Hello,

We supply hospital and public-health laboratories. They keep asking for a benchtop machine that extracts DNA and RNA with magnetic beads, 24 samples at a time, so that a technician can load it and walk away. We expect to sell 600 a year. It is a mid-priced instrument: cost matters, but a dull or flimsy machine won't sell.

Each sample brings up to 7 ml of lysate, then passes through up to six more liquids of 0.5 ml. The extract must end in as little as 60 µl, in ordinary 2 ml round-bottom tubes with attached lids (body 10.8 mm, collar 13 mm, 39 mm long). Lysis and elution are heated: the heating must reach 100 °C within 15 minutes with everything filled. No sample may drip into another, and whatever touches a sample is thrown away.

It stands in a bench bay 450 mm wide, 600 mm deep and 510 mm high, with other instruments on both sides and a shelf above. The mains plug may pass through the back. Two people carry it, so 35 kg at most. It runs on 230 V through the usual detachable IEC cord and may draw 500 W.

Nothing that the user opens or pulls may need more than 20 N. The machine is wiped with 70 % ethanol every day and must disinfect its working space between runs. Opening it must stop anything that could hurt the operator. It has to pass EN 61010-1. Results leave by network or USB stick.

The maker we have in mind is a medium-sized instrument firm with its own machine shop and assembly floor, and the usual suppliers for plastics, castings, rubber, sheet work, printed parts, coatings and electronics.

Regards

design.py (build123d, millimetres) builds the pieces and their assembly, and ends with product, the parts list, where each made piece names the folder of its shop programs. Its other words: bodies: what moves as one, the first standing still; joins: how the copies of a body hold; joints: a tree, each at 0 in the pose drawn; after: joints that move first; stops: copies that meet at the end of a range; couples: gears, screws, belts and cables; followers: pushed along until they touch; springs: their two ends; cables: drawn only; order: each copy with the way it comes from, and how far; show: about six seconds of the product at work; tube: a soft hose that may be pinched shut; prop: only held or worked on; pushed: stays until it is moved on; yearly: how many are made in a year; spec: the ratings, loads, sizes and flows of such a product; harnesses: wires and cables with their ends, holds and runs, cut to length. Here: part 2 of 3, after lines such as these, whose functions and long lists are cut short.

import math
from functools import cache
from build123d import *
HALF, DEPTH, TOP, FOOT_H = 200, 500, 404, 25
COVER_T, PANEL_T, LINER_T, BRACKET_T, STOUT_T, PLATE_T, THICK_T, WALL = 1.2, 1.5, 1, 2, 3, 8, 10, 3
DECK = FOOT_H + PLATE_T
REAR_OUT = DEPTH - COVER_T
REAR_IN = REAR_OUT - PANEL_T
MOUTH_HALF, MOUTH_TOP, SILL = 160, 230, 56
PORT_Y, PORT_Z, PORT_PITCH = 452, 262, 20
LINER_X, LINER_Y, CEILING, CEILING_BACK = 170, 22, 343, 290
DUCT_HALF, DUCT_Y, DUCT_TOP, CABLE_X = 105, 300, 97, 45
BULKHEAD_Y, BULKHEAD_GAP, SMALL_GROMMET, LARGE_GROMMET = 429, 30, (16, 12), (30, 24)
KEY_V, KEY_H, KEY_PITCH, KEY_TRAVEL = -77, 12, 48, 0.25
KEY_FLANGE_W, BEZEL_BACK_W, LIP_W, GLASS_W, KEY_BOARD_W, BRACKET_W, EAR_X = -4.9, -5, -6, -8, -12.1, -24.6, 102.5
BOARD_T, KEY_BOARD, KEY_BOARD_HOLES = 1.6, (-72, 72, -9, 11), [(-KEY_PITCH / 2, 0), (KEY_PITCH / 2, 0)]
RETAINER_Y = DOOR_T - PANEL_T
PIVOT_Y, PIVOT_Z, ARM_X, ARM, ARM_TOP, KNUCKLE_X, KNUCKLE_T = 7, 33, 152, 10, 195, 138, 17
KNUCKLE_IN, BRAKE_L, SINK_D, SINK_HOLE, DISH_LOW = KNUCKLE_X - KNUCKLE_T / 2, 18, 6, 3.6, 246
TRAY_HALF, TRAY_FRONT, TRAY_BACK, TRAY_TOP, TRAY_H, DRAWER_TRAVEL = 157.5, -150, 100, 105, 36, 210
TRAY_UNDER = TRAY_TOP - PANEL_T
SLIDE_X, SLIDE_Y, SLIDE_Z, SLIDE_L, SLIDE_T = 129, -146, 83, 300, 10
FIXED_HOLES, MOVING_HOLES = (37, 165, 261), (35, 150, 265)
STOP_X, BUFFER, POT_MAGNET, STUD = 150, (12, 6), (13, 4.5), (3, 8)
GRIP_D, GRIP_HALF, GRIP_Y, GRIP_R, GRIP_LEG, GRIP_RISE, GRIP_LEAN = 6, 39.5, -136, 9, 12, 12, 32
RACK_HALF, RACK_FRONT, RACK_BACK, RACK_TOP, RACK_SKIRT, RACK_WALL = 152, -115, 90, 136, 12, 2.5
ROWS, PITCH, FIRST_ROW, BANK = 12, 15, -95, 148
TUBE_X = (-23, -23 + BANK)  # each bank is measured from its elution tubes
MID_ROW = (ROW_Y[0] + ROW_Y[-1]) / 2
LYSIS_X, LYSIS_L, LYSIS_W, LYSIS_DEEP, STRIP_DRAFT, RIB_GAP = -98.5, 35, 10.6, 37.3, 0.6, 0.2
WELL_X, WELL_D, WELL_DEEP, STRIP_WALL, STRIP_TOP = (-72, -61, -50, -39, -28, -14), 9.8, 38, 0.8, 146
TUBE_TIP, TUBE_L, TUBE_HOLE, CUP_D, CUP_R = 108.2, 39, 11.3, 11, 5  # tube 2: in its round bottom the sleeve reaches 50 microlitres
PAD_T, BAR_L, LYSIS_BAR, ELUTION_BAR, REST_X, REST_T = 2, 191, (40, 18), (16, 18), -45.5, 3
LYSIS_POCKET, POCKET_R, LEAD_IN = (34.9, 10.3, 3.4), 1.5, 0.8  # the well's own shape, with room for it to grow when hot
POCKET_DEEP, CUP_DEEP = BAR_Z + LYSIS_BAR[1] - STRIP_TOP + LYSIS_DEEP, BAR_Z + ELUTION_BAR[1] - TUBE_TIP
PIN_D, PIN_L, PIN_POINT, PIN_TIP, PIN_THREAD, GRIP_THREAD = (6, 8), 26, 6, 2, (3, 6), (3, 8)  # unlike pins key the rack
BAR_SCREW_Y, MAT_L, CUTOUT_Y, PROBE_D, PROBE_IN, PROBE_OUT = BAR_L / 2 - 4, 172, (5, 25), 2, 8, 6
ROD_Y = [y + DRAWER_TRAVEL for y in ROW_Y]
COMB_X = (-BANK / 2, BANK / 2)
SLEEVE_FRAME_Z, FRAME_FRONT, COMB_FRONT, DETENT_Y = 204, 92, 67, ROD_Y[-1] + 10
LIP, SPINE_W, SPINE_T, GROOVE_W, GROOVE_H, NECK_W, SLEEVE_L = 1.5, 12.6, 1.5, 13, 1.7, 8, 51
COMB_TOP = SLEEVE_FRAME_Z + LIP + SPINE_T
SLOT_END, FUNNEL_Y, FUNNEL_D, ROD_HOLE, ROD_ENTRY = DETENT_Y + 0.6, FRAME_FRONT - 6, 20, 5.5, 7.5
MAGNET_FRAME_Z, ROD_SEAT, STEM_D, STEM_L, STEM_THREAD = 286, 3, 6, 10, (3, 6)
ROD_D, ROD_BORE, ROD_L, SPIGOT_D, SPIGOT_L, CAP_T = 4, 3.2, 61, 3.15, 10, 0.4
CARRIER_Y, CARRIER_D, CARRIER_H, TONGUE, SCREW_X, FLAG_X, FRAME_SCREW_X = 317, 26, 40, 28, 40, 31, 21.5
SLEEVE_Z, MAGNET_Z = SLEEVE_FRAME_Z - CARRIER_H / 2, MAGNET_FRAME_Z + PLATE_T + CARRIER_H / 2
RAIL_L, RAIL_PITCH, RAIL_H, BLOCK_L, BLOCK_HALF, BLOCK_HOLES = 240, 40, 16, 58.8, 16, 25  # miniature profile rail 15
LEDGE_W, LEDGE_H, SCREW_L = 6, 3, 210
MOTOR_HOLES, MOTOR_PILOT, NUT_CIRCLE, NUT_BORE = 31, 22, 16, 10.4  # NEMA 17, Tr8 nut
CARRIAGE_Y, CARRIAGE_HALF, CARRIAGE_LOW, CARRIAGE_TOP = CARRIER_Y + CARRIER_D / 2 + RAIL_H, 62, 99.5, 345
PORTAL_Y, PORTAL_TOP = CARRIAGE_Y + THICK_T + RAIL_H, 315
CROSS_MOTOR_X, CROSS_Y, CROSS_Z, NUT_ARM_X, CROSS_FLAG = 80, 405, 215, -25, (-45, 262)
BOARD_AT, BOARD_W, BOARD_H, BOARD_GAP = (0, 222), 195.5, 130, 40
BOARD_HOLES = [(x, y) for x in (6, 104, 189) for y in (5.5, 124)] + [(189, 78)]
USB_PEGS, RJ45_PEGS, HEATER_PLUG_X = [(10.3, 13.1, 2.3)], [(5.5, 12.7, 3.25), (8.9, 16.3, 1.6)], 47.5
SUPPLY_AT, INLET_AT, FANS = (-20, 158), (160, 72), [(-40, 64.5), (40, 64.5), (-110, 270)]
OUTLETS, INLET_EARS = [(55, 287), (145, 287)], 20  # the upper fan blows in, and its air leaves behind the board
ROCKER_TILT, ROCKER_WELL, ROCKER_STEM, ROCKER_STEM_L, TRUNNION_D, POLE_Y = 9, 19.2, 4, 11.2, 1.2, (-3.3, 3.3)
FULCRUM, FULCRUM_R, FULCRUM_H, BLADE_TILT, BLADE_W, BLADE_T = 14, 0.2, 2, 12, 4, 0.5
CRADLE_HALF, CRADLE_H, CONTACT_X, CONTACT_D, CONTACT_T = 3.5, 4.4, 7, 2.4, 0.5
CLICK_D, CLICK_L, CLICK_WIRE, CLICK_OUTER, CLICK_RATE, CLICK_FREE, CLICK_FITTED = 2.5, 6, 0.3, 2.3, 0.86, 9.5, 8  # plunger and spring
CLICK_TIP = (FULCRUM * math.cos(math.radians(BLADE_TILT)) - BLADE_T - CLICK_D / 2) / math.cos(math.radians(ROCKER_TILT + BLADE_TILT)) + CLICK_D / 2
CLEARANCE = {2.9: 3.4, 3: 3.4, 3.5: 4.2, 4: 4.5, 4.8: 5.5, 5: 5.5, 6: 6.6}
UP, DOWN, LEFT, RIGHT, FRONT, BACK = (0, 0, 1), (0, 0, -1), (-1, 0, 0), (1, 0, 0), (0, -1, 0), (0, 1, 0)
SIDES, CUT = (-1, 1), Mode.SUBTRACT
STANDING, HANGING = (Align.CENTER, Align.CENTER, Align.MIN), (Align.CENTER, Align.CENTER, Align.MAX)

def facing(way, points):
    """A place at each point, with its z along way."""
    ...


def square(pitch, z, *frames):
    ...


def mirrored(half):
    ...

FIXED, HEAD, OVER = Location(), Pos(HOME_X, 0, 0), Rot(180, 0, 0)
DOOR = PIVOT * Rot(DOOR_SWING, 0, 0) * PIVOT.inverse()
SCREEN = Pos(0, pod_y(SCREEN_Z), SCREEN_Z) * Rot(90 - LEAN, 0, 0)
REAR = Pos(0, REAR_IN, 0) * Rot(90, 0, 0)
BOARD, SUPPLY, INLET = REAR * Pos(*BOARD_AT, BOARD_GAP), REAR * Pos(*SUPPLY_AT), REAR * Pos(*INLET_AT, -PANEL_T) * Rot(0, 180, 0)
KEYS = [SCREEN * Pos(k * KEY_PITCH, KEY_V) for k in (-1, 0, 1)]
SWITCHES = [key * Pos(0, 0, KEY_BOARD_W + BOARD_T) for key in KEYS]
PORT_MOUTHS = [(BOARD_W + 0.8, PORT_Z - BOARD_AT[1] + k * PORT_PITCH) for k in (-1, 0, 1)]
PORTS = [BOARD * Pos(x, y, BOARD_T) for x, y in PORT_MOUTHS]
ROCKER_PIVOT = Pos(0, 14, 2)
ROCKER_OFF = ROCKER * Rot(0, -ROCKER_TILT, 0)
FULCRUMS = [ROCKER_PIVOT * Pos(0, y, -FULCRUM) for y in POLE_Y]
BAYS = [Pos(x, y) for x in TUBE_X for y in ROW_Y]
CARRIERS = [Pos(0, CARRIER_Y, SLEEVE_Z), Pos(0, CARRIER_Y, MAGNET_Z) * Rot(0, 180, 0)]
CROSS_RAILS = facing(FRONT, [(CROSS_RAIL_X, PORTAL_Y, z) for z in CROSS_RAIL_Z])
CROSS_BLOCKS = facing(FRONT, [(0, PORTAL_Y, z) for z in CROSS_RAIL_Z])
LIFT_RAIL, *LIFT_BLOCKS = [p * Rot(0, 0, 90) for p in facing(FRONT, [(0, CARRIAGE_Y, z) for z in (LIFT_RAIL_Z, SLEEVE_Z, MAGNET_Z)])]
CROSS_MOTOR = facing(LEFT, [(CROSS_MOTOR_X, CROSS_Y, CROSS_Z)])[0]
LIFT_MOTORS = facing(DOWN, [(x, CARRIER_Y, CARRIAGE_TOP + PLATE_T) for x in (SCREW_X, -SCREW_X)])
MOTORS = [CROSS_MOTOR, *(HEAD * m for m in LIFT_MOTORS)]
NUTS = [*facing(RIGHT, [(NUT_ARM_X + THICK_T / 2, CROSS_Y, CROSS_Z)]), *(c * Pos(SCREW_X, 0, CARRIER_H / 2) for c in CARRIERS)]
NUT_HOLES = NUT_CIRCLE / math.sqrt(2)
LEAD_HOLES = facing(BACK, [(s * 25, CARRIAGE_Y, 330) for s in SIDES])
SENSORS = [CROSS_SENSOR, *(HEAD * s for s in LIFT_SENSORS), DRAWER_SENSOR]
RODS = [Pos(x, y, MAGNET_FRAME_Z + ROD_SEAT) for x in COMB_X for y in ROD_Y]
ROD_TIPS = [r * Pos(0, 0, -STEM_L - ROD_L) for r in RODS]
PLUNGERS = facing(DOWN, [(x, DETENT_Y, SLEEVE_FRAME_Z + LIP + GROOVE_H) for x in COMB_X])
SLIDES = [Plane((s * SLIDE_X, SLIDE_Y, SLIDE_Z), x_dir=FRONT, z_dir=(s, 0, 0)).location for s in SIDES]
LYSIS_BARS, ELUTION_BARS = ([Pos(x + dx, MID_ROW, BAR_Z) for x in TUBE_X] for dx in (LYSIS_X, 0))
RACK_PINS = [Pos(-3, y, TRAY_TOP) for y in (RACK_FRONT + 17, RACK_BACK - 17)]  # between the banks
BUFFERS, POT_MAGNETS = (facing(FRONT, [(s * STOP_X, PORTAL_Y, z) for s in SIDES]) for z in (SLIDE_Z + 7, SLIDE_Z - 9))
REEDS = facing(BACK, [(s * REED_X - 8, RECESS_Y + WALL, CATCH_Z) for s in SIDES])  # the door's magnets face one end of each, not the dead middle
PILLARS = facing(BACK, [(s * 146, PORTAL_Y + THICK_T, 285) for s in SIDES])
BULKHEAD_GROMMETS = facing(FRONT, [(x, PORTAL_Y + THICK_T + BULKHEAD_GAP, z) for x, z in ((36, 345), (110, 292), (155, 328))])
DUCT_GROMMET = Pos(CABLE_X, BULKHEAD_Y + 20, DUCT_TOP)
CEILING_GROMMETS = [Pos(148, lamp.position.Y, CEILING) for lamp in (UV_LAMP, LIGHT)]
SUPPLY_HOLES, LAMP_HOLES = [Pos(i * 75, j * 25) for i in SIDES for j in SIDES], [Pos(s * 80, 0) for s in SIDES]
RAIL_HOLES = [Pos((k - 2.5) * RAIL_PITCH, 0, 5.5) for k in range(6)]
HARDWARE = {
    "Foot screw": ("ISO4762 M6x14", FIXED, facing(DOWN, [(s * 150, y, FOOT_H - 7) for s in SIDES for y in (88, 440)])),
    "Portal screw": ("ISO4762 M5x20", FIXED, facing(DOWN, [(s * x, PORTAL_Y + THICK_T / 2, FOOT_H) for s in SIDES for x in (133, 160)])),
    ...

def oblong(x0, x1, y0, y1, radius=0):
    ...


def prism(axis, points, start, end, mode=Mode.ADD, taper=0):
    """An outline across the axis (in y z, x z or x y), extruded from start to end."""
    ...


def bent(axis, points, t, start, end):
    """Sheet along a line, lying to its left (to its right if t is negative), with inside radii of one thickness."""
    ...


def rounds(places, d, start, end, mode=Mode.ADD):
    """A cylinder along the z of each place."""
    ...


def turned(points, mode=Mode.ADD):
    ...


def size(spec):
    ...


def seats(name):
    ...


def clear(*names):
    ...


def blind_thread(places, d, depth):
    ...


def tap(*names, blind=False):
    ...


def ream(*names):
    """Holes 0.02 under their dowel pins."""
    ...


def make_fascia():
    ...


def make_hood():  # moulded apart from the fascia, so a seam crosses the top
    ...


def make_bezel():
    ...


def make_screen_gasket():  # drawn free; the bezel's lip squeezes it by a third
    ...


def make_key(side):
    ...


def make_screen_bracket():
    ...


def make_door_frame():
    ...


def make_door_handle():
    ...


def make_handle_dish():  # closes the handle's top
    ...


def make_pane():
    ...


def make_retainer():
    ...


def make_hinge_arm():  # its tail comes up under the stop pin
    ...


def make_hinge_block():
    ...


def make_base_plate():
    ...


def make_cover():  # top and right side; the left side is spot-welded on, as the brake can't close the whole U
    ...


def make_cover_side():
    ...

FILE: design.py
def make_rear_panel():  # its right flange is the port plate
    half, board_y = HALF - 1.7, REAR_IN - BOARD_GAP - BOARD_T
    with BuildPart() as panel:
        bent("z", [(half, PORT_Y - 21), (half, REAR_OUT), (1.5 - half, REAR_OUT), (1.5 - half, REAR_OUT - 20)], PANEL_T, DECK + 3, TOP - 5)
        prism("y", oblong(-178, 178, FOOT_H - 1, DECK + 4), REAR_IN, REAR_OUT)
        for z, wide, low, high in ((PORT_Z - PORT_PITCH, 15, 0, 8), (PORT_Z, 17, -0.5, 14.5), (PORT_Z + PORT_PITCH, 15, 0, 8)):  # USB-A, RJ45, USB-A
            prism("x", oblong(board_y - high, board_y - low, z - wide / 2, z + wide / 2, 0.5), half - 2, half, CUT)
        x, z = INLET_AT  # IEC C14 module
        prism("y", oblong(x - 13.75, x + 13.75, z - 23.75, z + 23.75, 1), REAR_IN, DEPTH, CUT)
        with BuildSketch(Plane(REAR)):
            for x, z in FANS + OUTLETS:
                for dz in range(-24, 25, 6):
                    with Locations((x, z + dz)):
                        SlotOverall(2 * round(math.sqrt(28 ** 2 - dz ** 2)), 4)
        extrude(amount=-PANEL_T, mode=CUT)
        clear("Panel screw", "Supply screw", "Fan screw", "Standoff screw")
        rounds(seats("Panel nut"), 5.4, 0, -PANEL_T, CUT)
        rounds(seats("Inlet nut"), 4.2, 0, -PANEL_T, CUT)
        rounds(seats("Earth stud"), 4, 0, PANEL_T, CUT)
    return panel.part


def make_liner_wall(side):
    x, back = side * LINER_X, PORTAL_Y + THICK_T + 3
    with BuildPart() as wall:
        bent("z", [(x, back), (x, LINER_Y), (side * 191, LINER_Y)], side * LINER_T, DECK + 4, 298)
        bent("y", [(x, CEILING - 2), (x, DECK), (side * 192, DECK)], side * LINER_T, 38, back)
        prism("x", oblong(LINER_Y + 4, 40, 290, CEILING - 2), x, x + side * LINER_T)
        clear("Liner foot screw", "Liner side screw")
        rounds(seats("Fascia screw"), 4.8, 0, -LINER_T, CUT)
    return wall.part


def make_ceiling():
    with BuildPart() as ceiling:
        bent("y", [(LINER_X, CEILING - 16), (LINER_X, CEILING), (-LINER_X, CEILING), (-LINER_X, CEILING - 16)], LINER_T, 52, CEILING_BACK)
        bent("x", [(60, CEILING), (48, CEILING), (48, MOUTH_TOP + 4)], LINER_T, 3.5 - LINER_X, LINER_X - 3.5)
        rounds(CEILING_GROMMETS, SMALL_GROMMET[0], 0, -LINER_T, CUT)
        rounds(seats("Earth stud"), 4, 0, LINER_T, CUT)
        clear("Lamp screw")
    return ceiling.part


def make_bulkhead():  # parts the chamber from the mains and the board, and steps back round the cross drive
    upper, half = PORTAL_Y + THICK_T + BULKHEAD_GAP, HALF - 3
    with BuildPart() as wall:
        bent("x", [(BULKHEAD_Y + 19, DECK), (BULKHEAD_Y, DECK), (BULKHEAD_Y, CROSS_Z + 33), (upper, CROSS_Z + 50), (upper, TOP - 2)], -LINER_T, -half, half)
        prism("y", mirrored([(DUCT_HALF + 0.5, DUCT_TOP + 0.5, 2), (DUCT_HALF + 0.5, DECK + 3), (DUCT_HALF + 17, DECK + 3), (DUCT_HALF + 17, 0)]), upper, DEPTH, CUT)
        for s in SIDES:  # the hood's screws and the earth tab pass as the cover slides on
            prism("y", oblong(s * 144, s * HALF, TOP - 5, TOP), upper, DEPTH, CUT)
        rounds(BULKHEAD_GROMMETS, LARGE_GROMMET[0], 0, -LINER_T, CUT)
        clear("Bulkhead foot screw", "Bulkhead screw")
    return wall.part


def make_air_duct():
    hat = mirrored([(DUCT_HALF + 16, DECK + LINER_T), (DUCT_HALF, DECK + LINER_T), (DUCT_HALF, DUCT_TOP)])
    grid = lambda rows: [(10 * (k - 9.25 + row % 2 / 2), 9.5 + 8.5 * row) for row in range(rows) for k in range(19)]
    with BuildPart() as duct:
        bent("y", hat, LINER_T, DUCT_Y + 3, REAR_IN - 0.5)
        bent("x", [(DUCT_Y + 10, DUCT_TOP), (DUCT_Y, DUCT_TOP), (DUCT_Y, DECK + 1)], LINER_T, 3 - DUCT_HALF, DUCT_HALF - 3)
        rounds(facing(FRONT, [(x, DUCT_Y, DUCT_TOP - v) for x, v in grid(5)]) + [Pos(x, DUCT_Y + v, DUCT_TOP) for x, v in grid(1)], 7, 0, -LINER_T, CUT)
        prism("y", oblong(CABLE_X - 9, CABLE_X + 9, 0, DECK + 15, 4), DUCT_Y, DUCT_Y + LINER_T, CUT)
        rounds([DUCT_GROMMET], LARGE_GROMMET[0], 0, -LINER_T, CUT)
        prism("z", oblong(-6, 6, BULKHEAD_Y + 12, DEPTH + 10, 5), DUCT_TOP, DUCT_TOP - LINER_T, CUT)  # the fans' leads slide in with the rear panel
        clear("Duct screw")
    return duct.part


# Drawer

def make_tray():  # open corner reliefs in place of welded corners
    low = TRAY_TOP - TRAY_H
    with BuildPart() as tray:
        bent("y", mirrored([(TRAY_HALF, low), (TRAY_HALF, TRAY_TOP)]), PANEL_T, TRAY_FRONT + 3.8, TRAY_BACK)
        bent("x", [(TRAY_FRONT + 10, TRAY_TOP), (TRAY_FRONT, TRAY_TOP), (TRAY_FRONT, low)], PANEL_T, 3.8 - TRAY_HALF, TRAY_HALF - 3.8)
        prism("y", oblong(-TRAY_HALF, TRAY_HALF, low, TRAY_TOP - 3.2), TRAY_FRONT, TRAY_FRONT + PANEL_T)
        for s in SIDES:
            prism("x", oblong(TRAY_FRONT + 2, 0, low, TRAY_TOP - 3.2), s * TRAY_HALF, s * (TRAY_HALF - PANEL_T))
        for bar in LYSIS_BARS + ELUTION_BARS:  # each bar's sensor, cut-out and leads pass through
            add(bar * prism("z", oblong(-5.5, 5.5, -4, CUTOUT_Y[1] + 2, 2), 0, -5, Mode.PRIVATE), mode=CUT)
        clear("Tray screw", "Handle screw", "Rack pin screw", "Bar screw", "Well rest screw")
    return tray.part


def make_drawer_handle():
    lean = math.radians(GRIP_LEAN)
    knee = GRIP_R * math.tan(lean / 2)
    reach = knee + GRIP_RISE + GRIP_R
    with BuildPart() as handle:
        with BuildLine():
            FilletPolyline(*mirrored([(-GRIP_HALF, 0, 0), (-GRIP_HALF, 0, GRIP_LEG + knee), (-GRIP_HALF, -reach * math.sin(lean), GRIP_LEG + knee + reach * math.cos(lean))]), radius=GRIP_R)
        with BuildSketch(Plane((-GRIP_HALF, 0, 0))):
            Circle(GRIP_D / 2)
        sweep()
        blind_thread([Pos(s * GRIP_HALF, 0) * OVER for s in SIDES], *GRIP_THREAD)
    return handle.part


def make_handle_plate():  # backs the tray under the handle's feet
    with BuildPart() as plate:
        prism("z", oblong(-GRIP_HALF - 15, GRIP_HALF + 15, GRIP_Y - 10, GRIP_Y + 16, 3), TRAY_UNDER, TRAY_UNDER - STOUT_T)
        clear("Handle screw")
    return plate.part


def make_tray_angle(side):
    x, back = side * (SLIDE_X + SLIDE_T), PORTAL_Y - BUFFER[1] - DRAWER_TRAVEL
    with BuildPart() as angle:
        bent("y", [(side * 154.5, TRAY_UNDER), (x, TRAY_UNDER), (x, SLIDE_Z - 11)], side * PANEL_T, SLIDE_Y + 2, SLIDE_Y + MOVING_HOLES[-1] + 9)
        bent("z", [(x, TRAY_BACK + 10), (x, back), (side * (STOP_X + 8), back)], -side * PANEL_T, SLIDE_Z - 17, SLIDE_Z + 14)  # the magnet draws this tab onto the buffer
        prism("x", oblong(back - 20, back - 4.5, SILL + 1, SLIDE_Z), x, x + side * PANEL_T)  # cuts the sensor's beam in the last half millimetre
        rounds(seats("Moving rail nut") + seats("Tray nut"), 5.4, 0, -PANEL_T, CUT)
    return angle.part


def make_slide_bracket(side):
    x, front = side * SLIDE_X, SLIDE_Y + DRAWER_TRAVEL + 6
    with BuildPart() as bracket:
        bent("y", [(side * 106, DECK), (x, DECK), (x, SLIDE_Z + 10)], side * BRACKET_T, front, DUCT_Y - 8)
        prism("x", oblong(front, front + FIXED_HOLES[-1] + 4, SLIDE_Z - 25, SLIDE_Z + 10), x, x - side * BRACKET_T)
        rounds(seats("Fixed rail nut"), 5.4, 0, -BRACKET_T, CUT)
        clear("Slide bracket screw")
    return bracket.part


def heater_bar(wide, high):
    Box(wide, BAR_L, high, align=STANDING)
    blind_thread(facing(DOWN, [(0, s * BAR_SCREW_Y, 0) for s in SIDES]), 3, 8)
    rounds([FIXED], PROBE_D + 0.1, 0, PROBE_IN + 0.5, CUT)  # for the sensor, between the two middle wells


def sink(pocket, bar):
    """A pocket for each row, with a chamfered mouth."""
    with Locations((0, 0, bar.part.bounding_box().max.Z)), GridLocations(0, PITCH, 1, ROWS):
        add(pocket, mode=CUT)
    chamfer([edge for mouth in bar.faces().sort_by(Axis.Z)[-1].inner_wires() for edge in mouth.edges()], LEAD_IN)


def make_lysis_bar():
    with BuildPart() as bar:
        heater_bar(*LYSIS_BAR)
        with BuildSketch():
            RectangleRounded(*LYSIS_POCKET)
        pocket = extrude(amount=-POCKET_DEEP, taper=STRIP_DRAFT, mode=Mode.PRIVATE).solid()
        sink(pocket.fillet(POCKET_R, pocket.edges().group_by(Axis.Z)[0]), bar)
    return bar.part


def make_elution_bar():
    with BuildPart() as bar:
        heater_bar(*ELUTION_BAR)
        sink(turned([(0, 0), (CUP_D / 2, 0), (CUP_D / 2, -CUP_DEEP, CUP_R), (0, -CUP_DEEP)], Mode.PRIVATE), bar)
    return bar.part


def make_insulator(wide):
    with BuildPart() as pad:
        with BuildSketch():
            RectangleRounded(wide + 4, BAR_L + 3, 2)
            RectangleRounded(wide - 3, MAT_L + 2, 1, mode=CUT)
            with GridLocations(0, 2 * BAR_SCREW_Y, 1, 2):
                Circle(2, mode=CUT)
        extrude(amount=-PAD_T)
    return pad.part


def make_well_rest():
    with BuildPart() as rest:
        with BuildSketch():
            RectangleRounded(21, BAR_L - 2, 2)
            with GridLocations(0, 2 * BAR_SCREW_Y - 4, 1, 2):
                Circle(1.5, mode=CUT)
        extrude(amount=REST_T)
    return rest.part


def make_rack_pin(d):  # centres the rack before the wells reach the bars
    with BuildPart() as pin:
        turned([(0, 0), (d / 2, 0), (d / 2, PIN_L - PIN_POINT), (d / 2 - PIN_TIP, PIN_L), (0, PIN_L)])
        blind_thread([OVER], *PIN_THREAD)
    return pin.part


@cache
def rack_body(wall):
    with BuildPart(mode=Mode.PRIVATE) as body:
        prism("z", oblong(wall - RACK_HALF, RACK_HALF - wall, RACK_FRONT + wall, RACK_BACK - wall, 7 - wall), TRAY_TOP, RACK_TOP - 1.2 * wall, taper=3)
        fillet(body.edges().group_by(Axis.Z)[-1], 0.8 if wall else 2)
    return body.part


def make_rack():
    low, arch = TRAY_TOP - 1, RACK_TOP - RACK_SKIRT
    with BuildPart() as rack:
        add(rack_body(0))
        add(rack_body(RACK_WALL), mode=CUT)
        for s in SIDES:  # arches leave six legs
            prism("y", [(s * 14, low), (s * 23, arch, 6), (s * 120, arch, 12), (s * 127, low)], RACK_FRONT - 1, RACK_BACK + 1, CUT)
        prism("x", [(RACK_FRONT + 22, low), (RACK_FRONT + 29, arch, 12), (RACK_BACK - 29, arch, 12), (RACK_BACK - 22, low)], -HALF, HALF, CUT)
        for place, d in zip(RACK_PINS, PIN_D):  # sockets for the tray's pins
            with Locations(place):
                Cone(d / 2 + 1.6, d / 2 + 1.9, RACK_TOP - TRAY_TOP - 1, align=STANDING)
                Cone(d / 2 + 0.36, d / 2 + 0.1, RACK_TOP - TRAY_TOP - 3, align=STANDING, mode=CUT)
        with BuildSketch(mode=Mode.PRIVATE) as bay:
            with Locations((LYSIS_X, 0)):
                RectangleRounded(LYSIS_L + 0.6, LYSIS_W + 0.6, 3.5)
            with Locations(*[(x, 0) for x in WELL_X]):
                Circle(WELL_D / 2 + 0.4)
            with Locations(((LYSIS_X + WELL_X[-2]) / 2, 0)):
                Rectangle(WELL_X[-2] - LYSIS_X, 6)
            Circle(TUBE_HOLE / 2)  # tube 2 hole
        with BuildSketch(Plane.XY.offset(RACK_TOP)):
            with Locations(*BAYS):
                add(bay.sketch)
        extrude(amount=-1.2 * RACK_WALL, mode=CUT)
    return rack.part


def make_strip():  # stands on the floor of its pocket and on the well rest
    rib = RACK_TOP + RIB_GAP - STRIP_TOP
    with BuildPart() as strip:
        prism("z", [(-119.5, -7, 1.5), (7, -7, 6.5), (7, 7, 6.5), (-119.5, 7, 1.5)], 0, -1)
        rounds([FIXED], TUBE_HOLE, 0, -1, CUT)  # the elution tube passes through to stand in its cup
        for x0, x1 in ((-119.2, -115.6), (WELL_X[-2] + 4.5, WELL_X[-1] - 4.5)):  # the rack lifts it by two ribs
            prism("z", oblong(x0, x1, -0.55, 0.55), -1, rib, taper=STRIP_DRAFT)
        for wall, mode in ((0, Mode.ADD), (STRIP_WALL, CUT)):
            with BuildSketch(), Locations((LYSIS_X, 0)):
                RectangleRounded(LYSIS_L - 2 * wall, LYSIS_W - 2 * wall, 3.6 - wall)
            trough = extrude(amount=wall - LYSIS_DEEP, taper=STRIP_DRAFT, mode=Mode.PRIVATE).solid()
            add(trough.fillet(1.8 - wall, trough.edges().group_by(Axis.Z)[0]), mode=mode)  # leads into the bar's pocket
            well = turned([(0, 0), (WELL_D / 2 - wall, 0), (WELL_D / 2 - wall - 0.4, wall - WELL_DEEP, 3 - wall), (0, wall - WELL_DEEP)], Mode.PRIVATE)
            add([Pos(x, 0) * well for x in WELL_X], mode=mode)
    return strip.part


# Head

def make_portal():
    with BuildPart() as portal:
        prism("y", mirrored([(DUCT_HALF + 18, DUCT_TOP + 3, 6), (DUCT_HALF + 18, DECK), (LINER_X, DECK), (LINER_X, PORTAL_TOP, 4)]), PORTAL_Y, PORTAL_Y + THICK_T)
        for x0, x1 in ((-146, 55), (97, 146)):
            prism("y", oblong(x0, x1, 162, 243, 8), PORTAL_Y, PORTAL_Y + THICK_T, CUT)
        tap("Cross rail screw", "Cross sensor screw", "Drawer sensor screw")
        rounds(BUFFERS + POT_MAGNETS, STUD[0], 0, -THICK_T, CUT)
        tap("Portal screw", "Liner side screw", blind=True)
        clear("Motor bracket screw", "Pillar screw")
        ream("Cross stop pin")
    return portal.part


def make_motor_bracket():
    with BuildPart() as bracket:
        prism("x", [(PORTAL_Y + THICK_T, CROSS_Z - 29), (CROSS_Y + 22, CROSS_Z - 29, 4), (CROSS_Y + 22, CROSS_Z + 29, 4), (PORTAL_Y + THICK_T, CROSS_Z + 29)], CROSS_MOTOR_X - PLATE_T, CROSS_MOTOR_X)
        rounds([CROSS_MOTOR], MOTOR_PILOT + 0.2, 0, PLATE_T, CUT)
        clear("Cross motor screw")
        tap("Motor bracket screw", blind=True)
    return bracket.part


def make_carriage():
    with BuildPart() as carriage:
        prism("y", oblong(-CARRIAGE_HALF, CARRIAGE_HALF, CARRIAGE_LOW, CARRIAGE_TOP, 3), CARRIAGE_Y, CARRIAGE_Y + THICK_T)
        rounds(LEAD_HOLES, 20, 0, THICK_T, CUT)  # the harness's plugs pass
        rounds(seats("Carriage screw"), 6.2, 0, THICK_T, CUT)
        clear("Carriage screw", "Nut arm screw")
        tap("Lift rail screw", "Lift sensor screw")
        tap("Motor plate screw", blind=True)
        ream("Carriage flag", "Lift stop pin")
    return carriage.part


def make_nut_arm():
    with BuildPart() as arm:
        prism("x", [(CARRIAGE_Y + THICK_T, CROSS_Z - 15), (CROSS_Y + 14, CROSS_Z - 15, 6), (CROSS_Y + 14, CROSS_Z + 15, 6), (CARRIAGE_Y + THICK_T, CROSS_Z + 15)], NUT_ARM_X - THICK_T / 2, NUT_ARM_X + THICK_T / 2)
        rounds(NUTS[:1], NUT_BORE, 0, -THICK_T, CUT)
        tap("Flange screw")
        tap("Nut arm screw", blind=True)
    return arm.part


def make_motor_plate():
    with BuildPart() as plate:
        prism("z", oblong(-CARRIAGE_HALF, CARRIAGE_HALF, CARRIER_Y - 22, CARRIAGE_Y + THICK_T, 3), CARRIAGE_TOP, CARRIAGE_TOP + PLATE_T)
        rounds(LIFT_MOTORS, MOTOR_PILOT + 0.2, 0, PLATE_T, CUT)
        clear("Lift motor screw", "Motor plate screw")
    return plate.part


def make_carrier():  # carries the sleeve frame and, upside down, the rod frame
    with BuildPart() as carrier:
        prism("y", oblong(-TONGUE, SCREW_X + 14, SLEEVE_Z - CARRIER_H / 2, SLEEVE_Z + CARRIER_H / 2, 1), CARRIER_Y - CARRIER_D / 2, CARRIER_Y + CARRIER_D / 2)
        with Locations((-BLOCK_HALF, CARRIER_Y + CARRIER_D / 2, SLEEVE_Z)):  # a ledge squares it on the rail block's side
            Box(LEDGE_W, LEDGE_H, CARRIER_H, align=(Align.MAX, Align.MIN, Align.CENTER))
        rounds(seats("Frame dowel")[:2], 3.98, 0, CARRIER_H, CUT)
        rounds(seats("Frame dowel")[:2], 3.8, 0, -2, CUT)
        rounds(NUTS[1:2], NUT_BORE, 0, -CARRIER_H, CUT)
        rounds(seats("Carrier screw"), 6.2, 0, CARRIER_D, CUT)
        rounds(seats("Carrier flag"), 3.98, -CARRIER_D, CARRIER_D, CUT)
        clear("Carrier screw")
        tap("Flange screw", blind=True)
        blind_thread(seats("Sleeve frame screw"), 5, 23.5)
    return carrier.part


def tongue(half):
    """The rear of a frame, from its side in to the carrier."""
    y = CARRIER_Y - CARRIER_D / 2 - 1
    return [(half, y, 6), (TONGUE, y, 3), (TONGUE, CARRIER_Y + CARRIER_D / 2 - 1, 2)]


def make_sleeve_frame():
    with BuildPart() as frame:
        prism("z", mirrored([(BANK / 2 + 11, FRAME_FRONT, 1), *tongue(BANK / 2 + 11)]), SLEEVE_FRAME_Z, SLEEVE_FRAME_Z + THICK_T)
        prism("z", oblong(11 - BANK / 2, BANK / 2 - 11, FRAME_FRONT + 12, ROD_Y[-1] + 2, 8), SLEEVE_FRAME_Z, SLEEVE_FRAME_Z + THICK_T, CUT)
        for wide, low, high in ((NECK_W, 0, LIP), (GROOVE_W, LIP, GROOVE_H)):  # a T-slot for each comb, shut at the rear
            with BuildSketch(Plane.XY.offset(SLEEVE_FRAME_Z + low)):
                for x in COMB_X:
                    SlotCenterPoint((x, FRAME_FRONT), (x, SLOT_END), wide)
            extrude(amount=high, mode=CUT)
        roof, reach = LIP + GROOVE_H, FUNNEL_D / 2  # a funnel leads the comb in
        funnel = turned([(0, 0), (reach, 0), (reach, roof), (0, roof + reach * math.tan(math.radians(30)))], Mode.PRIVATE)
        add([Pos(x, FUNNEL_Y, SLEEVE_FRAME_Z) * funnel for x in COMB_X], mode=CUT)
        with Locations(*[(x, y, SLEEVE_FRAME_Z + THICK_T) for x in COMB_X for y in ROD_Y]):
            CounterSinkHole(ROD_HOLE / 2, ROD_ENTRY / 2, THICK_T, 90)
        rounds(seats("Frame dowel"), 4.02, 0, 25, CUT)
        rounds(PLUNGERS, 4, 0, -THICK_T, CUT)
        clear("Sleeve frame screw")
    return frame.part


def make_rod_frame():
    inner, outer, front = BANK / 2 - 7, BANK / 2 + 7, ROD_Y[0] - 8
    with BuildPart() as frame:
        prism("z", mirrored([(inner, ROD_Y[-1] - 2, 10), (inner, front, 3), (outer, front, 3), *tongue(outer)]), MAGNET_FRAME_Z, MAGNET_FRAME_Z + PLATE_T)
        rounds(RODS, STEM_D + 0.1, 0, -ROD_SEAT, CUT)
        rounds(seats("Frame dowel"), 4.02, 0, 25, CUT)
        clear("Rod screw", "Rod frame screw")
    return frame.part


def make_rod_stem():
    with BuildPart() as stem:
        Cylinder(STEM_D / 2, STEM_L, align=HANGING)
        Cylinder(SPIGOT_D / 2, STEM_L + SPIGOT_L, align=HANGING)
        chamfer(stem.edges().sort_by(Axis.Z)[0], 0.3)
        blind_thread([FIXED], *STEM_THREAD)
    return stem.part


def make_rod_tube():
    with BuildPart() as tube:
        turned(oblong(ROD_BORE / 2, ROD_D / 2, 0, ROD_L))
    return tube.part


def make_rod_cap():  # laser-welded into the tube's end before the magnet goes in
    with BuildPart() as cap:
        Cylinder(SPIGOT_D / 2, CAP_T, align=STANDING)
    return cap.part


def make_comb():
    with BuildPart() as comb:
        with BuildSketch():
            SlotCenterPoint((0, (FRAME_FRONT - 10 + DETENT_Y) / 2), (0, DETENT_Y), SPINE_W)
        extrude(amount=-SPINE_T)
        chamfer(comb.edges().group_by(Axis.Z)[0], 0.9, 0.5, reference=comb.faces().sort_by(Axis.Z)[0])  # climbs onto the slot's lips
        prism("z", oblong(-7.5, 7.5, COMB_FRONT, FRAME_FRONT - 2, 3), 0, -SPINE_T)
        end = DETENT_Y + SPINE_W / 2
        prism("x", [(end - 2.8, 0), (end + 0.4, 0), (end + 0.4, -0.8)], -SPINE_W, SPINE_W, CUT)  # lifts the detent's ball, which stands behind the last sleeve
        rounds([Pos(0, DETENT_Y)], 2.2, 0, -SPINE_T, CUT)
        for wall, mode in ((0, Mode.ADD), (0.5, CUT)):
            sleeve = turned([(0, 0), (3.3 - wall, 0), (2.8 - wall, wall - SLEEVE_L, 0.8 - wall), (0, wall - SLEEVE_L)], Mode.PRIVATE)
            add([Pos(0, y) * sleeve for y in ROD_Y], mode=mode)
    return comb.part


# Boards

def make_main_board():
    with BuildPart() as board:
        prism("z", oblong(0, BOARD_W, 0, BOARD_H), 0, BOARD_T)
        rounds([Pos(*p) for p in BOARD_HOLES], CLEARANCE[3], 0, BOARD_T, CUT)
        for (x, y), pegs in zip(PORT_MOUTHS, (USB_PEGS, RJ45_PEGS, USB_PEGS)):
            for back, span, d in pegs:
                rounds([Pos(x - back, y + s * span / 2) for s in SIDES], d, 0, BOARD_T, CUT)
        rounds([Pos(HEATER_PLUG_X + s * 8.35, 4.7) for s in SIDES], 3, 0, BOARD_T, CUT)  # Micro-Fit pegs
    return board.part


def make_key_board():
    with BuildPart() as board:
        prism("z", oblong(*KEY_BOARD), 0, BOARD_T)
        rounds([Pos(*p) for p in KEY_BOARD_HOLES], CLEARANCE[3], 0, BOARD_T, CUT)
    return board.part


# Bought parts, drawn to their outer sizes

@cache
def make_hardware(spec):
    kind, (d, length, *_) = spec.split()[0], size(spec) + [0]
    with BuildPart() as part:
        if kind in ("ISO2338", "hardened", "STUD", "MAGNET"):
            Cylinder(d / 2, length, align=STANDING)
        elif kind == "toothed":
            turned(oblong(d / 2 + 0.15, d, 0, 0.5))
            with PolarLocations(d, 11):
                Box(2, 0.6, 2, mode=CUT)
        elif kind in ("CLINCH", "STANDOFF", "ISO4032"):
            if kind == "ISO4032":
                hexagon(7, 3.2)
            for across, low, high in {"CLINCH M3": [(4.2, -0.9, 0), (6.3, 0, 1.5)], "CLINCH M4": [(5.4, -0.9, 0), (7.9, 0, 2)], "STANDOFF M3x14": [(4.2, 0, length)]}.get(spec, []):
                rounds([FIXED], across, low, high)
            Hole(d / 2)
        else:
            head = {"ISO4762": [(0.75 * d + 0.5, z) for z in (0, d)],
                    "ISO7380": [(0.95 * d, 0), (0.95 * d, 0.1 * d), (0.75 * d, 0.35 * d), (0.4 * d, 0.55 * d)],
                    "TAPPING": [(0.95 * d, 0), (0.95 * d, 0.48 * d), (0.63 * d, 0.83 * d)], "countersunk": [(2.75, -0.25), (2.75, 0.15)]}[kind]
            top = head[-1][1]
            turned([(0, -length), (d / 2, -length), (d / 2, (d - SINK_D) / 2 if kind == "countersunk" else 0), *head, (0, top)])
            with BuildSketch(Plane.XY.offset(top)):
                if kind.startswith("ISO"):
                    RegularPolygon(d * (0.4 if kind == "ISO4762" else 0.32), 6, major_radius=False)
                else:
                    Rectangle(d, 0.7)
                    Rectangle(0.7, d)
            extrude(amount=-0.33 * d, mode=CUT)
    return part.part


def hexagon(flats, high):
    prism("z", [(flats / math.sqrt(3) * math.cos(k * math.pi / 3), flats / math.sqrt(3) * math.sin(k * math.pi / 3)) for k in range(6)], 0, high)


def make_standoff(length):
    with BuildPart() as standoff:
        hexagon(5.5, length)
        rounds([OVER, Pos(0, 0, length)], 3, 0, -8, CUT)
    return standoff.part


def make_studded(d, high):
    """A rubber buffer or a pot magnet."""
    with BuildPart() as part:
        rounds([FIXED], d, 0, high)
        rounds([FIXED], STUD[0], 0, -STUD[1])
    return part.part


def make_rod_magnet():  # its upper pole stays above the wells, so the beads gather at the tip alone
    with BuildPart() as magnet:
        rounds([Pos(0, 0, CAP_T)], 3, 0, 50)
    return magnet.part


def hinge_axis(side):
    return facing((-side, 0, 0), [(side * (KNUCKLE_IN - 1), PIVOT_Y, PIVOT_Z)])


def make_torque_hinge(side):  # lies in the door's bottom rail, and brakes it as it opens
    with BuildPart() as hinge:
        rounds(hinge_axis(side), 8, 0, BRAKE_L)
        prism("x", oblong(RETAINER_Y - 5, RETAINER_Y, PIVOT_Z + 1, PIVOT_Z + 11), side * (KNUCKLE_IN - 1), side * (KNUCKLE_IN - 1 - BRAKE_L))
        rounds(hinge_axis(side), 5.1, 0, BRAKE_L, CUT)
        tap("Torque hinge screw")
    return hinge.part


def make_torque_shaft(side):
    with BuildPart() as shaft:
        rounds(hinge_axis(side), 5, -8, BRAKE_L)
    return shaft.part


def make_foot():
    with BuildPart() as foot:
        turned([(3.2, 0), (19, 0), (16, -FOOT_H, 2), (6.5, -FOOT_H), (6.5, -7), (3.2, -7)])
    return foot.part


def rail_section(play):
    return mirrored([(x + play, z) for x, z in ((7.5, 0), (7.5, 4.5), (6.3, 5.8), (6.3, 6.8), (7.5, 8), (7.5, 10 + play))])


def make_rail():
    with BuildPart() as rail:
        prism("x", rail_section(0), -RAIL_L / 2, RAIL_L / 2)
        rounds(RAIL_HOLES, 3.5, 0, -6, CUT)
        rounds(RAIL_HOLES, 6, 0, 5, CUT)
    return rail.part


def make_rail_block():
    with BuildPart() as block:
        prism("x", oblong(-BLOCK_HALF, BLOCK_HALF, 4, RAIL_H), -21.7, 21.7)
        prism("x", oblong(-15.5, 15.5, 4, RAIL_H - 0.6), -BLOCK_L / 2, BLOCK_L / 2)
        prism("x", rail_section(0.05), -BLOCK_L, BLOCK_L, CUT)
        rounds(square(BLOCK_HOLES, RAIL_H, FIXED), 3, 0, -4, CUT)
    return block.part


def make_motor():
    with BuildPart() as motor:
        Box(42.3, 42.3, 40, align=HANGING)
        chamfer(motor.edges().filter_by(Axis.Z), 4.5)
        rounds([FIXED], MOTOR_PILOT, 0, 2)
        rounds([FIXED], 8.2, -7, 2, CUT)
        rounds(square(MOTOR_HOLES, 0, FIXED), 3, 0, -4.5, CUT)
        prism("y", oblong(-8, 8, -37.1, -32.1), -22, -15, CUT)  # socket for the leads
    return motor.part


def make_lead_screw():  # the four-start thread is not drawn
    with BuildPart() as screw:
        rounds([FIXED], 8, -6.8, SCREW_L)
    return screw.part


def make_lead_nut():
    with BuildPart() as nut:
        turned([(4.05, -1.5), (5.1, -1.5), (5.1, 0), (11, 0), (11, 3.5), (5.1, 3.5), (5.1, 13.5), (4.05, 13.5)])
        rounds(square(NUT_HOLES, 0, FIXED), 3.5, 0, 3.5, CUT)
    return nut.part


def make_home_sensor():
    with BuildPart() as sensor:
        prism("y", mirrored([(13.5, 0), (13.5, 3), (6.8, 3), (6.8, 14), (3, 14), (3, 4)]), -3.5, 3.5)
        rounds([Pos(s * 10, 0) for s in SIDES], 3.4, 0, 3, CUT)
    return sensor.part


def make_plunger():
    with BuildPart() as plunger:
        turned([(0, -9), (2, -9), (2, 0), (1.23, 0), (1.23, -0.15), (1.3, -0.15), (1.3, -5.5), (0, -5.5)])
        prism("x", oblong(-0.3, 0.3, -9, -8.3), -2, 2, CUT)
    return plunger.part


def make_plunger_ball():
    with BuildPart() as ball, Locations((0, 0, -0.45)):
        Sphere(1.25)
    return ball.part


def make_slide_rail(fixed):
    tracks = facing(RIGHT, [(0, s * 11.2, 5.8) for s in SIDES])
    with BuildPart() as rail:
        if fixed:
            prism("x", mirrored([(13.5, 0, 1), (13.5, 9.2), (11, 9.2), (11, 8.2), (12.5, 8.2), (12.5, 1)]), -SLIDE_L, 0)
            prism("x", oblong(-4.5, 4.5, 0, 8), -SLIDE_L, 1 - SLIDE_L)
            rounds(tracks, 3.5, -80, -5)  # the rows of balls
        else:
            prism("x", mirrored([(9.9, SLIDE_T, 1), (9.9, 3.2), (8.9, 3.2), (8.9, SLIDE_T - 1)]), 3 - SLIDE_L, 0)
            rounds(tracks, 3.6, -SLIDE_L, 0, CUT)
        rounds([Pos(-x, 0) for x in (FIXED_HOLES if fixed else MOVING_HOLES)], 4.3, 0, SLIDE_T, CUT)
    return rail.part

def make_heater(wide):
    with BuildPart() as heater:
        Box(wide - 4, MAT_L, 0.3, align=HANGING)
        Hole(PROBE_D)
        prism("z", oblong(-4, 4, *CUTOUT_Y, 2), -0.3, -10)  # lead exit and cut-out, on an unheated patch
    return heater.part


def make_bar_sensor():
    with BuildPart() as sensor:
        rounds([FIXED], PROBE_D, -PROBE_OUT, PROBE_IN)
    return sensor.part


def make_tube():
    with BuildPart() as tube:
        prism("z", oblong(5, 12, -2, 2), TUBE_L - 1.2, TUBE_L - 0.7)
        prism("z", [(10.7, -6.3, 6), (21, -6.3, 6), (28.5, 0, 2), (21, 6.3, 6), (10.7, 6.3, 6)], TUBE_L - 1.7, TUBE_L - 0.7)
        rounds([Pos(17, 0, TUBE_L)], 9.1, -1, 3)
        rounds([Pos(17, 0, TUBE_L)], 7.7, -0.7, 3, CUT)
        turned([(0, 0), (5.25, 0, CUP_R), (5.4, TUBE_L - 1.2), (6.5, TUBE_L - 1.2), (6.5, TUBE_L), (4.5, TUBE_L), (4.4, 0.9, CUP_R - 0.9), (0, 0.9)])
    return tube.part


def make_display():
    with BuildPart() as display:
        prism("z", oblong(-82.5, 82.5, -50, 50, 1), GLASS_W, GLASS_W - 7)
        prism("z", oblong(-78, 78, -42, 42, 3), GLASS_W - 7, BRACKET_W)
        rounds(seats("Display screw"), 3, 0, -7.5, CUT)
    return display.part


def make_tact_switch():
    with BuildPart() as switch:
        Box(6, 6, 3.5, align=STANDING)
        rounds([FIXED], 3.6, 2 - KEY_TRAVEL, 3.5, CUT)
    return switch.part


def make_tact_plunger():
    with BuildPart() as plunger:
        rounds([FIXED], 3.5, 2, 7)
    return plunger.part


def make_fan():
    with BuildPart() as fan:
        for z in (0, 21):
            prism("z", oblong(-30, 30, -30, 30, 4), z, z + 4)
        rounds([FIXED], 59.6, 0, 25)
        rounds([FIXED], 57, 0, 25, CUT)
        rounds([FIXED], 31, 0, 24)
        with PolarLocations(22, 3):
            Box(15, 3.8, 3, align=STANDING)
        with Locations((0, 0, 14)), PolarLocations(20, 7):
            Box(13, 20, 1, rotation=(50, 0, 0))
        rounds(square(50, 0, FIXED), 4.3, 0, 25, CUT)
    return fan.part


def terminal(k):
    """The supply's screw terminals: L, N, earth, three minus, three plus."""
    return 99, 9.5 * k - 49.75, 17


def make_supply():
    with BuildPart() as supply:
        prism("y", [(-107.5, 0), (107.5, 0), (107.5, 1.5), (90.5, 1.5), (90.5, 30), (-107.5, 30)], -57.5, 57.5)
        prism("z", oblong(90.5, 105.5, -55, 31.5), 0, 17)
        rounds([Pos(*terminal(k)) for k in range(9)], 6.5, 0, 2.5)
        rounds([Pos(-70, 0)], 60, 29, 30, CUT)
        rounds(SUPPLY_HOLES, 4, 0, 4, CUT)
    return supply.part


def make_inlet():
    with BuildPart() as inlet:
        prism("z", oblong(-15.5, 15.5, -25.75, 25.75, 2), 0, 3)
        prism("z", oblong(-13.55, 13.55, -23.55, 23.55, 2.3), 0, -24)
        prism("z", mirrored([(15, -23), (INLET_EARS + 5, -3, 4), (INLET_EARS + 5, 3, 4), (15, 23)]), 0, 3)
        with Locations(*[(s * INLET_EARS, 0, 3) for s in SIDES]):
            CounterSinkHole(CLEARANCE[3] / 2, SINK_D / 2, 3, 90)
        prism("z", mirrored([(12.3, -21.8), (12.3, -10.2), (7.3, -5.2)]), 3, -13.5, CUT)
        prism("z", oblong(-12, 12, -3.7, 4.3), 3, 2.5, CUT)  # fuse drawer
        prism("z", oblong(-ROCKER_WELL / 2, ROCKER_WELL / 2, 7.5, 20.5), 3, -6, CUT)
        rounds([ROCKER_PIVOT * Rot(90, 0, 0)], TRUNNION_D + 0.1, -7.7, 7.7, CUT)
        with Locations(*FULCRUMS):  # a chamber for each pole, with the terminal that its blade rocks on
            with Locations((0, 0, -FULCRUM_H)):
                Box(ROCKER_WELL, BLADE_W + 0.4, FULCRUM, align=STANDING, mode=CUT)
            Box(2 * FULCRUM_R, BLADE_W, FULCRUM_H, align=HANGING)
            Cylinder(FULCRUM_R, BLADE_W, rotation=(90, 0, 0))
        anvils = [f * Rot(0, s * BLADE_TILT, 0) * Pos(s * CONTACT_X, 0, CRADLE_H - CONTACT_T * (s < 0)) for f in FULCRUMS for s in SIDES]
        rounds(anvils, CONTACT_D, 0, -6)  # fixed contacts and rests, without the links to the tabs
        for x, y in ((-7, -15.5), (7, -15.5), (0, -11.5)):
            prism("z", oblong(x - 1, x + 1, y - 2, y + 2), -14, 1.5)
        for x, y in ((-4, 17.5), (4, 17.5), (0, -11.5)):
            prism("z", oblong(x - 0.4, x + 0.4, y - 2.4, y + 2.4), -24, -32)
    return inlet.part


def make_rocker():
    with BuildPart() as rocker:
        prism("y", [(-8.8, 3.2), (0, 1.8), (8.8, 3.2), (8.2, -3), (-8.2, -3)], -6.3, 6.3)
        rounds([Rot(90, 0, 0)], TRUNNION_D, -7.5, 7.5)
        poles = [Pos(0, y) for y in POLE_Y]
        with Locations(*poles):  # a stem for each plunger and its spring
            Box(ROCKER_STEM, ROCKER_STEM, ROCKER_STEM_L, align=HANGING)
        rounds(poles, CLICK_D + 0.1, -ROCKER_STEM_L, CLICK_FITTED + CLICK_L - CLICK_TIP, CUT)
    return rocker.part


def make_rocker_plunger():  # rides up the blade and tips it as it passes the fulcrum
    with BuildPart() as plunger:
        rounds([FIXED], CLICK_D, 0, CLICK_D / 2 - CLICK_L)
        with Locations((0, 0, CLICK_D / 2 - CLICK_L)):
            Sphere(CLICK_D / 2)
    return plunger.part


def make_rocker_spring():
    with BuildPart() as spring:
        rounds([FIXED], CLICK_OUTER, 0, CLICK_FITTED)
        rounds([FIXED], CLICK_OUTER - 2 * CLICK_WIRE, 0, CLICK_FITTED, CUT)
    return spring.part


def make_contact_blade():  # a see-saw; the rocker's stem meets the wall of its cradle, and so parts a stuck contact
    with BuildPart() as blade:
        bent("y", mirrored([(CONTACT_X + 1.4, CRADLE_H), (CRADLE_HALF, CRADLE_H), (CRADLE_HALF, 0)]), -BLADE_T, -BLADE_W / 2, BLADE_W / 2)
        rounds([Pos(-CONTACT_X, 0, CRADLE_H)], CONTACT_D, 0, -CONTACT_T)
        Cylinder(FULCRUM_R, BLADE_W, rotation=(90, 0, 0), mode=CUT)
    return blade.part


def make_uv_batten():
    with BuildPart() as batten:
        prism("y", mirrored([(116, 0), (116, 34), (106, 34), (106, 14)]), -12, 12)
        prism("x", oblong(-1.3, 1.3, 24, 34), -113.1, 113.1, CUT)  # G5 quarter-turn holders
        rounds(facing(RIGHT, [(0, 0, 24)]), 7.2, -113.1, 113.1, CUT)
        rounds(LAMP_HOLES, 4, 0, 8, CUT)
    return batten.part


def make_uv_tube():
    with BuildPart() as tube:
        rounds(facing(RIGHT, [(0, 0, 24)]), 16, -106, 106)
        rounds(facing(RIGHT, [(0, s * 2.38, 24) for s in SIDES]), 2.4, -113, 113)
    return tube.part


def make_light():
    with BuildPart() as light:
        prism("x", mirrored([(8, 0), (8, 10, 4)]), -110, 110)
        rounds(LAMP_HOLES, 4, 0, 8, CUT)
    return light.part


def make_door_switch():
    with BuildPart() as switch:
        Box(28, 14, 6, align=STANDING)
    return switch.part


def make_grommet(hole, bore):
    r = hole / 2
    with BuildPart() as grommet:
        turned([(bore / 2, 2, 1), (r + 2, 2, 1), (r + 2, 0), (r, 0), (r, -LINER_T), (r + 1, -LINER_T), (r - 0.5, -3.5), (bore / 2, -3.5)])
    return grommet.part


def make_tie_mount():
    with BuildPart() as mount:
        Box(13, 13, 1.2, align=STANDING)
        Box(9, 5, 4, align=STANDING)
        prism("y", oblong(-2.2, 2.2, 1.2, 2.8), -3, 3, CUT)
    return mount.part


def make_earth_tab():  # spade 6.3
    with BuildPart() as tab:
        prism("x", [(-8, 0), (0, 0), (2, 2), (11, 2), (11, 2.8), (1.7, 2.8), (-0.3, 0.8), (-8, 0.8)], -3.15, 3.15)
    return tab.part


def make_usb_socket():  # USB-A, without its legs
    with BuildPart() as socket:
        prism("x", oblong(-6.6, 6.6, 0, 7), -14, 0)
        prism("x", oblong(-6.25, 6.25, 1.5, 6.6), -9, 0, CUT)
        prism("x", oblong(-5.5, 5.5, 4.2, 6), -9, -0.5)
    return socket.part


def make_network_socket():  # RJ45, without its legs
    with BuildPart() as socket:
        prism("x", oblong(-7.9, 7.9, 0, 13.3), -16, 0)
        prism("x", mirrored([(5.95, 2.2), (5.95, 9.1), (3.1, 9.1), (3.1, 12)]), -13, 0, CUT)
    return socket.part


def make_dongle():
    with BuildPart() as dongle:
        prism("x", oblong(-6.25, 6.25, 1.8, 6.4), -9, 2.5)
        prism("x", oblong(-5.7, 5.7, 4.1, 6.1), -9, 0, CUT)
        prism("x", oblong(-7, 7, 0.8, 7.4, 1.5), 2.5, 6)
    return dongle.part


def fitted(name):
    spec, frame, places = HARDWARE[name]
    return each(places, make_hardware(spec), frame)


def each(places, piece, frame=FIXED):
    return [frame * p * piece for p in places]


if __name__ == "__main__":
    assembly = Compound(children=[
        FIXED * make_base_plate(),  # Base plate-1
        *each([Pos(0, 0, 7) * p * OVER for p in seats("Foot screw")], make_foot()),  # Foot
        FIXED * make_fascia(),  # Fascia-1
        FIXED * make_hood(),  # Hood-1
        FIXED * make_cover(),  # Cover-1
        FIXED * make_cover_side(),  # Cover side-1
        FIXED * make_rear_panel(),  # Rear panel-1
        FIXED * make_liner_wall(-1),  # Left liner-1
        FIXED * make_liner_wall(1),  # Right liner-1
        FIXED * make_ceiling(),  # Ceiling-1
        FIXED * make_air_duct(),  # Air duct-1
        FIXED * make_bulkhead(),  # Bulkhead-1
        *each(PILLARS, make_standoff(BULKHEAD_GAP)),  # Pillar
        SCREEN * make_bezel(),  # Bezel-1
        SCREEN * make_screen_gasket(),  # Screen gasket-1
        SCREEN * make_display(),  # Display-1
        SCREEN * make_screen_bracket(),  # Screen bracket-1
        KEYS[0] * make_key(-1),  # Left key-1
        KEYS[1] * make_key(0),  # Middle key-1
        KEYS[2] * make_key(1),  # Right key-1
        KEYS[1] * Pos(0, 0, KEY_BOARD_W) * make_key_board(),  # Key board-1
        *each(SWITCHES, make_tact_switch()),  # Key switch
        *each(SWITCHES, make_tact_plunger()),  # Key switch button
        DOOR * make_door_frame(),  # Door frame-1
        DOOR * make_door_handle(),  # Door handle-1
        DOOR * make_handle_dish(),  # Handle dish-1
        DOOR * make_pane(),  # Pane-1
        DOOR * make_retainer(),  # Retainer-1
        *each([Pos(-2 * ARM_X, 0), FIXED], make_hinge_arm(), DOOR),  # Hinge arm
        *each([Pos(-2 * KNUCKLE_X, 0), FIXED], make_hinge_block()),  # Hinge block
        DOOR * make_torque_hinge(-1),  # Left torque hinge-1
        DOOR * make_torque_hinge(1),  # Right torque hinge-1
        FIXED * make_torque_shaft(-1),  # Left hinge shaft-1
        FIXED * make_torque_shaft(1),  # Right hinge shaft-1
        *each(REEDS, make_door_switch()),  # Door switch
        FIXED * make_slide_bracket(-1),  # Left slide bracket-1
        FIXED * make_slide_bracket(1),  # Right slide bracket-1
        *each([p * Pos(-DRAWER_TRAVEL, 0) for p in SLIDES], make_slide_rail(True)),  # Fixed rail
        *each(SLIDES, make_slide_rail(False)),  # Moving rail
        *each(BUFFERS, make_studded(*BUFFER)),  # Drawer buffer
        *each(POT_MAGNETS, make_studded(*POT_MAGNET)),  # Drawer magnet
        FIXED * make_tray(),  # Tray-1
        FIXED * make_tray_angle(-1),  # Left tray angle-1
        FIXED * make_tray_angle(1),  # Right tray angle-1
        Pos(0, GRIP_Y, TRAY_TOP) * make_drawer_handle(),  # Drawer handle-1
        FIXED * make_handle_plate(),  # Handle plate-1
        *each(LYSIS_BARS, make_lysis_bar()),  # Lysis bar
        *each(LYSIS_BARS, make_heater(LYSIS_BAR[0])),  # Lysis heater
        *each(LYSIS_BARS, make_insulator(LYSIS_BAR[0])),  # Lysis insulator
        *each(ELUTION_BARS, make_elution_bar()),  # Elution bar
        *each(ELUTION_BARS, make_heater(ELUTION_BAR[0])),  # Elution heater
        *each(ELUTION_BARS, make_insulator(ELUTION_BAR[0])),  # Elution insulator
        *each(LYSIS_BARS + ELUTION_BARS, make_bar_sensor()),  # Bar sensor
        *each([Pos(x + REST_X, MID_ROW, TRAY_TOP) for x in TUBE_X], make_well_rest()),  # Well rest
        RACK_PINS[0] * make_rack_pin(PIN_D[0]),  # Rack pin-1
        RACK_PINS[1] * make_rack_pin(PIN_D[1]),  # Rear rack pin-1
        FIXED * make_rack(),  # Rack-1
        *each(BAYS, make_strip(), Pos(0, 0, STRIP_TOP)),  # Strip
        *each(BAYS, make_tube(), Pos(0, 0, TUBE_TIP)),  # Elution tube
        FIXED * make_portal(),  # Portal-1
        FIXED * make_motor_bracket(),  # Motor bracket-1
        *each([*CROSS_RAILS, HEAD * LIFT_RAIL], make_rail()),  # Rail
        *each(CROSS_BLOCKS + LIFT_BLOCKS, make_rail_block(), HEAD),  # Rail block
        *each(MOTORS, make_motor()),  # Motor
        *each(MOTORS, make_lead_screw()),  # Lead screw
        *each([p * Pos(0, 0, 3.5) * OVER for p in NUTS], make_lead_nut(), HEAD),  # Lead nut
        *each(SENSORS, make_home_sensor()),  # Home sensor
        HEAD * make_carriage(),  # Carriage-1
        HEAD * make_nut_arm(),  # Nut arm-1
        HEAD * make_motor_plate(),  # Motor plate-1
        *each([c * CARRIERS[0].inverse() for c in CARRIERS], make_carrier(), HEAD),  # Carrier
        HEAD * make_sleeve_frame(),  # Sleeve frame-1
        *each(PLUNGERS, make_plunger(), HEAD),  # Ball plunger
        *each(PLUNGERS, make_plunger_ball(), HEAD),  # Plunger ball
        *each([Pos(x, 0, COMB_TOP) for x in COMB_X], make_comb(), HEAD),  # Comb
        HEAD * make_rod_frame(),  # Rod frame-1
        *each(RODS, make_rod_stem(), HEAD),  # Rod stem
        *each(ROD_TIPS, make_rod_tube(), HEAD),  # Rod tube
        *each(ROD_TIPS, make_rod_cap(), HEAD),  # Rod cap
        *each(ROD_TIPS, make_rod_magnet(), HEAD),  # Rod magnet
        BOARD * make_main_board(),  # Main board-1
        *each([Pos(x, y, -BOARD_GAP) for x, y in BOARD_HOLES], make_standoff(BOARD_GAP), BOARD),  # Standoff
        *each(PORTS[::2], make_usb_socket()),  # USB socket
        PORTS[1] * make_network_socket(),  # Network socket-1
        PORTS[0] * make_dongle(),  # Wireless adapter-1
        SUPPLY * make_supply(),  # Power supply-1
        INLET * make_inlet(),  # Mains inlet-1
        ROCKER_OFF * make_rocker(),  # Mains rocker-1
